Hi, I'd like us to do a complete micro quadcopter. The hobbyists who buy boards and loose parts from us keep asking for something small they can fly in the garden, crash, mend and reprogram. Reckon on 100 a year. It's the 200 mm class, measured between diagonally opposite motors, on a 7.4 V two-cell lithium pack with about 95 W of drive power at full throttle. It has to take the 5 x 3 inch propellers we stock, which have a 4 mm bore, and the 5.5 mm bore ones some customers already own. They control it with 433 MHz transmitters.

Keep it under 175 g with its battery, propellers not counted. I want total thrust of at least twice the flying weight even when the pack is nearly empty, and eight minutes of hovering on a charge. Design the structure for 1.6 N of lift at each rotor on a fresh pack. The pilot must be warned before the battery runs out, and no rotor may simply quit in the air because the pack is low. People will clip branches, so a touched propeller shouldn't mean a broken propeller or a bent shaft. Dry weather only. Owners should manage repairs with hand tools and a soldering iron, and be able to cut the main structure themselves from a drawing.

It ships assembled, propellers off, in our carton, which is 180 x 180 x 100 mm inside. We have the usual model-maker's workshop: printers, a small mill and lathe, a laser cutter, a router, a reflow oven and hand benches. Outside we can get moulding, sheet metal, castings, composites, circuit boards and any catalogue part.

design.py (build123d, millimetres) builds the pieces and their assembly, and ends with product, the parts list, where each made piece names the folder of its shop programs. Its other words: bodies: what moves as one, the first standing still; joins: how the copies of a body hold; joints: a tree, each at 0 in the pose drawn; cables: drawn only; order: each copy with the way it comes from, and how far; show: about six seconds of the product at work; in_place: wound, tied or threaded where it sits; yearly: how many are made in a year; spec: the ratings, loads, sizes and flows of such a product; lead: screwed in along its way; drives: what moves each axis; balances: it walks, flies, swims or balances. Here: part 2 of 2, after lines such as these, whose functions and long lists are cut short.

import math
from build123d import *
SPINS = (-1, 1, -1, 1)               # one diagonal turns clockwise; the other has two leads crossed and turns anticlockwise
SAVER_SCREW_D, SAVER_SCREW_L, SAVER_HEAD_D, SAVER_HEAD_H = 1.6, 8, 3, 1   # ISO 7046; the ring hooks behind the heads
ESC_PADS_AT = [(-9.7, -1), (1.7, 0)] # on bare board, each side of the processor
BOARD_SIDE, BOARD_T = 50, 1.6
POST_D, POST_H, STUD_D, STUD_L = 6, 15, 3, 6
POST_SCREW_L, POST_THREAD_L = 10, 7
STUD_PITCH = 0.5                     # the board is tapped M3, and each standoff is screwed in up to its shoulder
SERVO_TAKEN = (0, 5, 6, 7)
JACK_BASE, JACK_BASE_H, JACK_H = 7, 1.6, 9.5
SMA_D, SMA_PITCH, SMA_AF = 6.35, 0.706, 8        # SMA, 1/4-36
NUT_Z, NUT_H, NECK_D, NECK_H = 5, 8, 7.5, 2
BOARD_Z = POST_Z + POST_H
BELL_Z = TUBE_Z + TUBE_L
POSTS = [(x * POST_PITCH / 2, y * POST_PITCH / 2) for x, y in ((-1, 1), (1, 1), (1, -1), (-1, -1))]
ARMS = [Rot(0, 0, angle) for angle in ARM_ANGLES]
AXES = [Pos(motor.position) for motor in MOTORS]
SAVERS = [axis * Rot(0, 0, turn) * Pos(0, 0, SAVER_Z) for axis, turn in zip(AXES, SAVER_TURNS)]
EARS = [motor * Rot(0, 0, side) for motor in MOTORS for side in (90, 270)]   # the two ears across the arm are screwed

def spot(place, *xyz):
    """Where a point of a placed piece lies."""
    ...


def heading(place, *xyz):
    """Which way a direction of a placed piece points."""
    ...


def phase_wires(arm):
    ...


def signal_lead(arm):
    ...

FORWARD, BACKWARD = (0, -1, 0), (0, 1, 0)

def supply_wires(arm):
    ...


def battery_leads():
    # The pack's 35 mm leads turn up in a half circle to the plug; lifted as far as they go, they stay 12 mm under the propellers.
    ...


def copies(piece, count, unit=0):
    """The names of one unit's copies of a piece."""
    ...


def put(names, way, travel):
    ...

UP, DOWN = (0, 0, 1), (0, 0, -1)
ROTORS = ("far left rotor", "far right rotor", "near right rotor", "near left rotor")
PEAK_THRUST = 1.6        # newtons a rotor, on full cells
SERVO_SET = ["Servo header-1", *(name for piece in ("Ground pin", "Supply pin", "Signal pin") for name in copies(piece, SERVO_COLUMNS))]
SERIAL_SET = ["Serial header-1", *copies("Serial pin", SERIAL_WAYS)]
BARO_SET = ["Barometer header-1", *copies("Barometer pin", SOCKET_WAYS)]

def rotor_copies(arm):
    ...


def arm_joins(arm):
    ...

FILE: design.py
def arm_steps(arm):
    n = arm + 1
    # Foot nuts, set screws and saver screws go in with medium thread-locking compound
    return [put(f"Motor foot-{n}", UP, 15), put(copies("Foot screw", 2, arm), UP, 20), put(copies("Foot washer", 2, arm), DOWN, 10), put(copies("Foot nut", 2, arm), DOWN, 10),
            put([f"Motor stator-{n}", f"Motor winding-{n}", f"Motor bell-{n}"], UP, 20),
            *(put(screw, heading(ear, 1, 0, 0), 10) for screw, ear in zip(copies("Set screw", 2, arm), EARS[2 * arm:])),
            put(f"Saver hub-{n}", UP, 15),
            *(put(screw, heading(SAVERS[arm], side, 0, 0), 10) for screw, side in zip(copies("Saver screw", 2, arm), (1, -1))),
            {"put": [f"Lead sleeve-{n}"], "in_place": "threaded"}, put(copies("Controller pad", len(ESC_PADS_AT), arm), UP, 15), put(f"Speed controller-{n}", UP, 15)]


MOTOR = "brushless outrunner motor 1811, 2000 rpm/V, 7.4 V 4.1 A, ball bearings, 2 mm shaft"
HOOK_AND_LOOP = "hook-and-loop tape 20 mm, self-adhesive"
CABLE_TIE = "cable tie 2.5 x 100 mm, trimmed"
SERVO_HEADER = "pin header 3x9, 2.54 mm, right angle, 3 A"
SERIAL_HEADER = "pin header 1x6, 2.54 mm, straight"
BARO_HEADER = "pin header 1x4, 2.54 mm, straight"
ANTENNA = "stub antenna 433 MHz, 50 ohm, SMA male"
BATTERY = "lithium-polymer battery 2S 7.4 V 800 mAh 25C"

product = {
    "name": "Micro quadcopter",
    "yearly": 100,
    "pieces": {
        "Frame": {"folder": "frame", "material": "plywood", "finish": "plywood"},
        "Deck": {"folder": "deck", "material": "plywood", "finish": "plywood"},
        "Motor foot": {"folder": "motor_foot", "material": "aluminium 6061-T6", "finish": "aluminium"},
        "Saver hub": {"folder": "saver_hub", "material": "aluminium 6061-T6", "finish": "aluminium"},
        "Speed controller": {"folder": "speed_controller", "material": "FR4", "finish": "#c4161c plastic"},
        "Main board": {"folder": "main_board", "material": "FR4", "finish": "#c4161c plastic",
                       "threads": [{"male": False, "d": STUD_D, "pitch": STUD_PITCH, "from": [*post, 0], "to": [*post, BOARD_T]} for post in POSTS]},
        "Barometer board": {"folder": "barometer_board", "material": "FR4", "finish": "#c4161c plastic"},
        "Controller pad": {"folder": "controller_pad", "material": "foam", "finish": "#6b5d50 foam"},
        "Sensor foam": {"folder": "sensor_foam", "material": "foam", "finish": "#3c3c3c foam"},
        "Battery tray": {"folder": "battery_tray", "material": "ABS", "finish": "black plastic"},
        "Tray foam": {"folder": "tray_foam", "material": "foam", "finish": "#3c3c3c foam"},
        "Motor stator": {"bought": MOTOR, "material": "steel", "finish": "aluminium", "grams": 3.5},
        "Motor winding": {"bought": MOTOR, "material": "copper", "finish": "copper", "grams": 1.2},
        "Motor bell": {"bought": MOTOR, "material": "steel", "finish": "chrome", "grams": 4.6},
        "Saver screw": {"bought": "countersunk screw M1.6 x 8, cross recess, ISO 7046", "material": "steel", "finish": "nickel", "grams": 0.12,
                        "threads": [{"male": True, "d": SAVER_SCREW_D, "pitch": 0.35, "from": [0, 0, -SAVER_HEAD_H], "to": [0, 0, -SAVER_SCREW_L]}]},
        "Set screw": {"bought": "ISO4026 M2x2", "finish": "blackened steel"},
        "Foot screw": {"bought": "ISO4762 M2x6", "finish": "blackened steel"},
        "Foot washer": {"bought": "ISO7089 M2"},
        "Foot nut": {"bought": "ISO4032 M2"},
        "Lead sleeve": {"bought": "heat-shrink sleeve 4 mm", "material": "HDPE", "finish": "black rubber", "grams": 0.05},
        "Standoff": {"bought": "nylon round standoff M3 x 15, male-female", "material": "PA6", "finish": "#ece8dc plastic", "grams": 0.45,
                     "threads": [{"male": False, "d": STUD_D, "pitch": STUD_PITCH, "from": [0, 0, 0], "to": [0, 0, POST_THREAD_L]},
                                 {"male": True, "d": STUD_D, "pitch": STUD_PITCH, "from": [0, 0, POST_H], "to": [0, 0, POST_H + STUD_L]}]},
        "Standoff screw": {"bought": "ISO7045 M3x10", "material": "PA6", "finish": "#ece8dc plastic", "grams": 0.14},
        "Radio module": {"bought": "RFM22B transceiver module 433 MHz 100 mW 3.3 V", "material": "FR4", "finish": "#1d6b3a plastic", "grams": 0.8},
        "Servo header": {"bought": SERVO_HEADER, "material": "PBT-GF30", "finish": "black plastic", "grams": 0.6},
        "Ground pin": {"bought": SERVO_HEADER, "material": "brass C260", "finish": "nickel"},
        "Supply pin": {"bought": SERVO_HEADER, "material": "brass C260", "finish": "nickel"},
        "Signal pin": {"bought": SERVO_HEADER, "material": "brass C260", "finish": "nickel"},
        "Servo plug": {"bought": "servo plug JR 3-way, 2.54 mm, 3 A", "material": "PA6", "finish": "black plastic", "grams": 0.4},
        "Serial header": {"bought": SERIAL_HEADER, "material": "PBT-GF30", "finish": "black plastic", "grams": 0.13},
        "Serial pin": {"bought": SERIAL_HEADER, "material": "brass C260", "finish": "nickel"},
        "Sensor socket": {"bought": "pin socket 1x4, 2.54 mm", "material": "PBT-GF30", "finish": "black plastic", "grams": 0.35},
        "Sense socket": {"bought": "JST BM02B-SRSS-TB socket, 2-way", "material": "PA6", "finish": "#ece8dc plastic", "grams": 0.06},
        "Sense plug": {"bought": "JST SHR-02V-S-B plug, 2-way", "material": "PBT-GF30", "finish": "white plastic", "grams": 0.03},
        "Barometer header": {"bought": BARO_HEADER, "material": "PBT-GF30", "finish": "black plastic", "grams": 0.09},
        "Barometer pin": {"bought": BARO_HEADER, "material": "brass C260", "finish": "nickel"},
        "Sensor tape": {"bought": "cloth adhesive tape 7.5 mm", "material": "fabric", "finish": "#85878a fabric", "grams": 0.03},
        "Antenna jack": {"bought": "SMA jack, upright, for boards, 50 ohm", "material": "brass C360", "finish": "gold", "grams": 1.7,
                         "threads": [{"male": True, "d": SMA_D, "pitch": SMA_PITCH, "from": [0, 0, JACK_H], "to": [0, 0, JACK_BASE_H + 1]}]},
        "Antenna nut": {"bought": ANTENNA, "material": "brass C360", "finish": "gold", "grams": 2.8,
                        "threads": [{"male": False, "d": SMA_D, "pitch": SMA_PITCH, "from": [0, 0, 0], "to": [0, 0, JACK_H - NUT_Z]}]},
        "Antenna cover": {"bought": ANTENNA, "material": "ABS", "finish": "black rubber", "grams": 1.1},
        "Antenna helix": {"bought": ANTENNA, "material": "copper", "finish": "copper", "grams": 0.45},
        "Battery cells": {"bought": BATTERY, "finish": "#a9a7a2 plastic", "grams": 44},
        "Battery wrap": {"bought": BATTERY, "material": "PVC", "finish": "#10122a plastic", "grams": 1},
        "Battery strap": {"bought": "hook-and-loop strap 16 mm", "material": "fabric", "finish": "black fabric", "grams": 1},
        "Hook tape": {"bought": HOOK_AND_LOOP, "material": "fabric", "finish": "black fabric", "grams": 0.3},
        "Loop tape": {"bought": HOOK_AND_LOOP, "material": "fabric", "finish": "black fabric", "grams": 0.4},
        "Socket tie": {"bought": CABLE_TIE, "material": "PA6", "finish": "black plastic", "grams": 0.15},
        "Harness tie": {"bought": CABLE_TIE, "material": "PA6", "finish": "black plastic", "grams": 0.15},
        "Battery plug": {"bought": "XT30U-F plug, 15 A, 30 A peak", "material": "PA6", "finish": "#e6b91e plastic", "grams": 0.9},
        "Harness socket": {"bought": "XT30U-M socket, 15 A, 30 A peak", "material": "PA6", "finish": "#e6b91e plastic", "grams": 0.8},
        "Fuse": {"bought": "fuse 20 A 32 V, fast, axial leads, in a heat-shrink sleeve", "finish": "black rubber", "grams": 0.5},
        "Balance plug": {"bought": "JST XHP-3 plug", "material": "PA6", "finish": "white plastic", "grams": 0.3},
        "Splice": {"bought": "solder sleeve splice 5 mm, 20 A", "material": "HDPE", "finish": "black rubber", "grams": 0.5},
    },
    "bodies": {"frame": ["Frame-1"], **{rotor: rotor_copies(arm) for arm, rotor in enumerate(ROTORS)}},
    "joins": [
        *(join for arm in range(len(ARMS)) for join in arm_joins(arm)),
        *([part, "Main board-1", "solder"] for part in ["Radio module-1", "Antenna jack-1", "Sensor socket-1", "Sense socket-1", *SERVO_SET[1:], *SERIAL_SET[1:]]),
        *([pin, "Barometer board-1", "solder"] for pin in BARO_SET[1:]),
        *([pin, header[0], "press"] for header in (SERVO_SET, SERIAL_SET, BARO_SET) for pin in header[1:]),
        # These four kinds of plug hold by their spring contacts, and pull off by hand
        *([pin, "Sensor socket-1", "press"] for pin in BARO_SET[1:]),
        *([f"Servo plug-{k + 1}", f"{pin}-{column + 1}", "press"] for k, column in enumerate(SERVO_TAKEN) for pin in ("Ground pin", "Supply pin", "Signal pin")),
        ["Battery plug-1", "Harness socket-1", "press"], ["Sense plug-1", "Sense socket-1", "press"],
        ["Sensor foam-1", "Sensor tape-1", "glue"], ["Sensor tape-1", "Barometer board-1", "glue"],
        # The strap is drawn tight and closes on itself by hook and loop, at the pack's left side
        ["Battery strap-1", "Deck-1", "tie"], ["Battery strap-1", "Balance plug-1", "tie"],
        ["Battery strap-1", "Battery tray-1", "tie"], ["Tray foam-1", "Battery tray-1", "glue"],
        ["Hook tape-1", "Frame-1", "glue"], ["Loop tape-1", "Battery wrap-1", "glue"],
        # The tape's two halves cling over their whole faces, as if glued, and peel apart by hand
        ["Loop tape-1", "Hook tape-1", "glue"],
        # The socket is bedded in epoxy against the plug's pull, and its tie keeps it from peeling
        ["Harness socket-1", "Deck-1", "glue"], ["Socket tie-1", "Harness socket-1", "tie"], ["Socket tie-1", "Frame-1", "tie"],
        # The second tie goes round fuse and plus splice, and squeezes the minus splice between them
        *(["Harness tie-1", held, "tie"] for held in ("Fuse-1", "Splice-1", "Frame-1")),
    ],
    "joints": [{"name": rotor, "type": "hinge", "on": "frame", "moves": rotor, "at": list(spot(axis, 0, 0, BELL_Z)), "axis": [0, 0, spin]}
               for rotor, axis, spin in zip(ROTORS, AXES, SPINS)],
    # 4.8 mN m/A, before iron losses, at 3.2 A and at 4.1 A; speed unloaded at 7.4 V.
    # Pack, fuse and leads have 0.07 ohm. With that sag and 5 x 3 inch propellers, full throttle gives each rotor 11,400 rpm, 3.3 A and 127 g
    # from a full pack, 10,400 rpm and 105 g at 7.4 V, and 88 g at 6.6 V: 3.1, 2.6 and 2.2 times the flying mass in all.
    # A motor loses 6 W at full throttle and 1.5 W in a hover; the propeller's wash over 20 cm2 of bell, stator and foot carries off about 0.2 W/K.
    # To fly, propellers and rings go on the savers, and the signal leads' loops are tied back from their discs
    "drives": [{"joint": rotor, "by": [f"Motor stator-{arm + 1}", f"Motor bell-{arm + 1}"], "rated": 0.015, "peak": 0.0195, "speed": 14600 * 6, "brake": False}
               for arm, rotor in enumerate(ROTORS)],
    "balances": True,
    # Rail 7.4 V: battery (20 A) > XT30 > fuse (20 A) > 20 AWG pair > two splices > a 24 AWG pair to each controller; 3.2 A each, 4.1 A peak.
    # A flight pack has no protection chip and the controllers have no low-voltage cut-off, lest a rotor stop in the air. The fuse guards the
    # harness against a short, and the charger balances the cells by the white plug. Left plugged in, the boards drain the pack and the sounder calls.
    # Pack voltage: plus splice > sense lead > the main board's divider, returning by the signal leads' black cores. Corrected for throttle, 7.0 V sets
    # off sounder, red lamp and the radio's warning; at 6.6 V the main board brings the craft down level on all four rotors, and will not arm again.
    # Motors: each controller's three half bridges (6 A) > three 26 AWG phase wires > nine coils; far right and near left have phases A and B crossed.
    # No brake; rotor position from the idle phase. A blocked rotor induces nothing there: its controller shuts off, and retries at quarter duty (3.6 A).
    # Rail 5 V: each controller's regulator (0.3 A) > red and black cores of its signal lead > servo header; the main board takes 0.15 A.
    # Rails 3.3 V: two regulators of 150 mA on the main board, one for the radio, one for processor, gyro, accelerometer and, by the socket, barometer.
    # Commands: header columns 1, 6, 7 and 8 > white cores > controllers. Stop: disarming or loss of signal cuts the throttle; the XT30 cuts all.
    "cables": [*(wire for arm in range(len(ARMS)) for wires in (phase_wires, signal_lead, supply_wires) for wire in wires(arm)), *battery_leads()],
    "order": [
        {"group": "flight controller", "steps": [
            {"put": ["Main board-1"]}, put(["Radio module-1", "Sense socket-1"], DOWN, 10), put(SERVO_SET, UP, 15), put(SERIAL_SET, UP, 15), put("Sensor socket-1", UP, 15),
            put("Antenna jack-1", UP, 15), put("Sense plug-1", DOWN, 10),
            *({**put(standoff, DOWN, STUD_L + 1), "lead": STUD_PITCH, "at": [*post, BOARD_Z]} for standoff, post in zip(copies("Standoff", len(POSTS)), POSTS))]},
        {"group": "barometer", "steps": [
            {"put": ["Barometer board-1"]}, put(BARO_SET, DOWN, 15), put("Sensor foam-1", UP, 10), put("Sensor tape-1", UP, 10)]},
        {"put": ["Frame-1"]}, put("Deck-1", UP, 10),
        *(step for arm in range(len(ARMS)) for step in arm_steps(arm)),
        *(put(part, UP, 20) for part in ("Harness socket-1", "Fuse-1", *copies("Splice", 2))),
        {"put": ["Socket tie-1"], "in_place": "tied"}, {"put": ["Harness tie-1"], "in_place": "tied"}, put("Hook tape-1", DOWN, 10),
        put("@flight controller", UP, 20), put(copies("Standoff screw", len(POSTS)), DOWN, 15), put("@barometer", UP, 15),
        put(["Antenna nut-1", "Antenna cover-1", "Antenna helix-1"], UP, 15),
        *(put(plug, (0, -1, 0), 15) for plug in copies("Servo plug", len(SERVO_TAKEN))),
        {"group": "pack", "steps": [{"put": ["Battery cells-1", "Battery wrap-1"]}, put("Loop tape-1", UP, 10)]},
        {"group": "tray", "steps": [{"put": ["Battery tray-1"]}, put("Tray foam-1", UP, 10)]},
        put("@pack", DOWN, 20), put("Balance plug-1", (1, 0, 0), 10), put("@tray", DOWN, 25), {"put": ["Battery strap-1"], "in_place": "threaded"}, put("Battery plug-1", BACKWARD, 10),
    ],
    "show": [{"move": {rotor: 360 * turn for rotor, turn in zip(ROTORS, turns)}, "seconds": 1.2, "steady": True}
             for turns in ((1, 1, 1, 1), (4, 4, 4, 4), (6, 8, 8, 6), (10, 12, 10, 8), (14, 14, 14, 10))],
    "spec": {"grams": 157, "volts": 7.4, "watts": 95, "size": [163, 163, 93],
             "loads": [{"on": hub, "newtons": PEAK_THRUST, "way": UP} for hub in copies("Saver hub", len(ARMS))]},
}
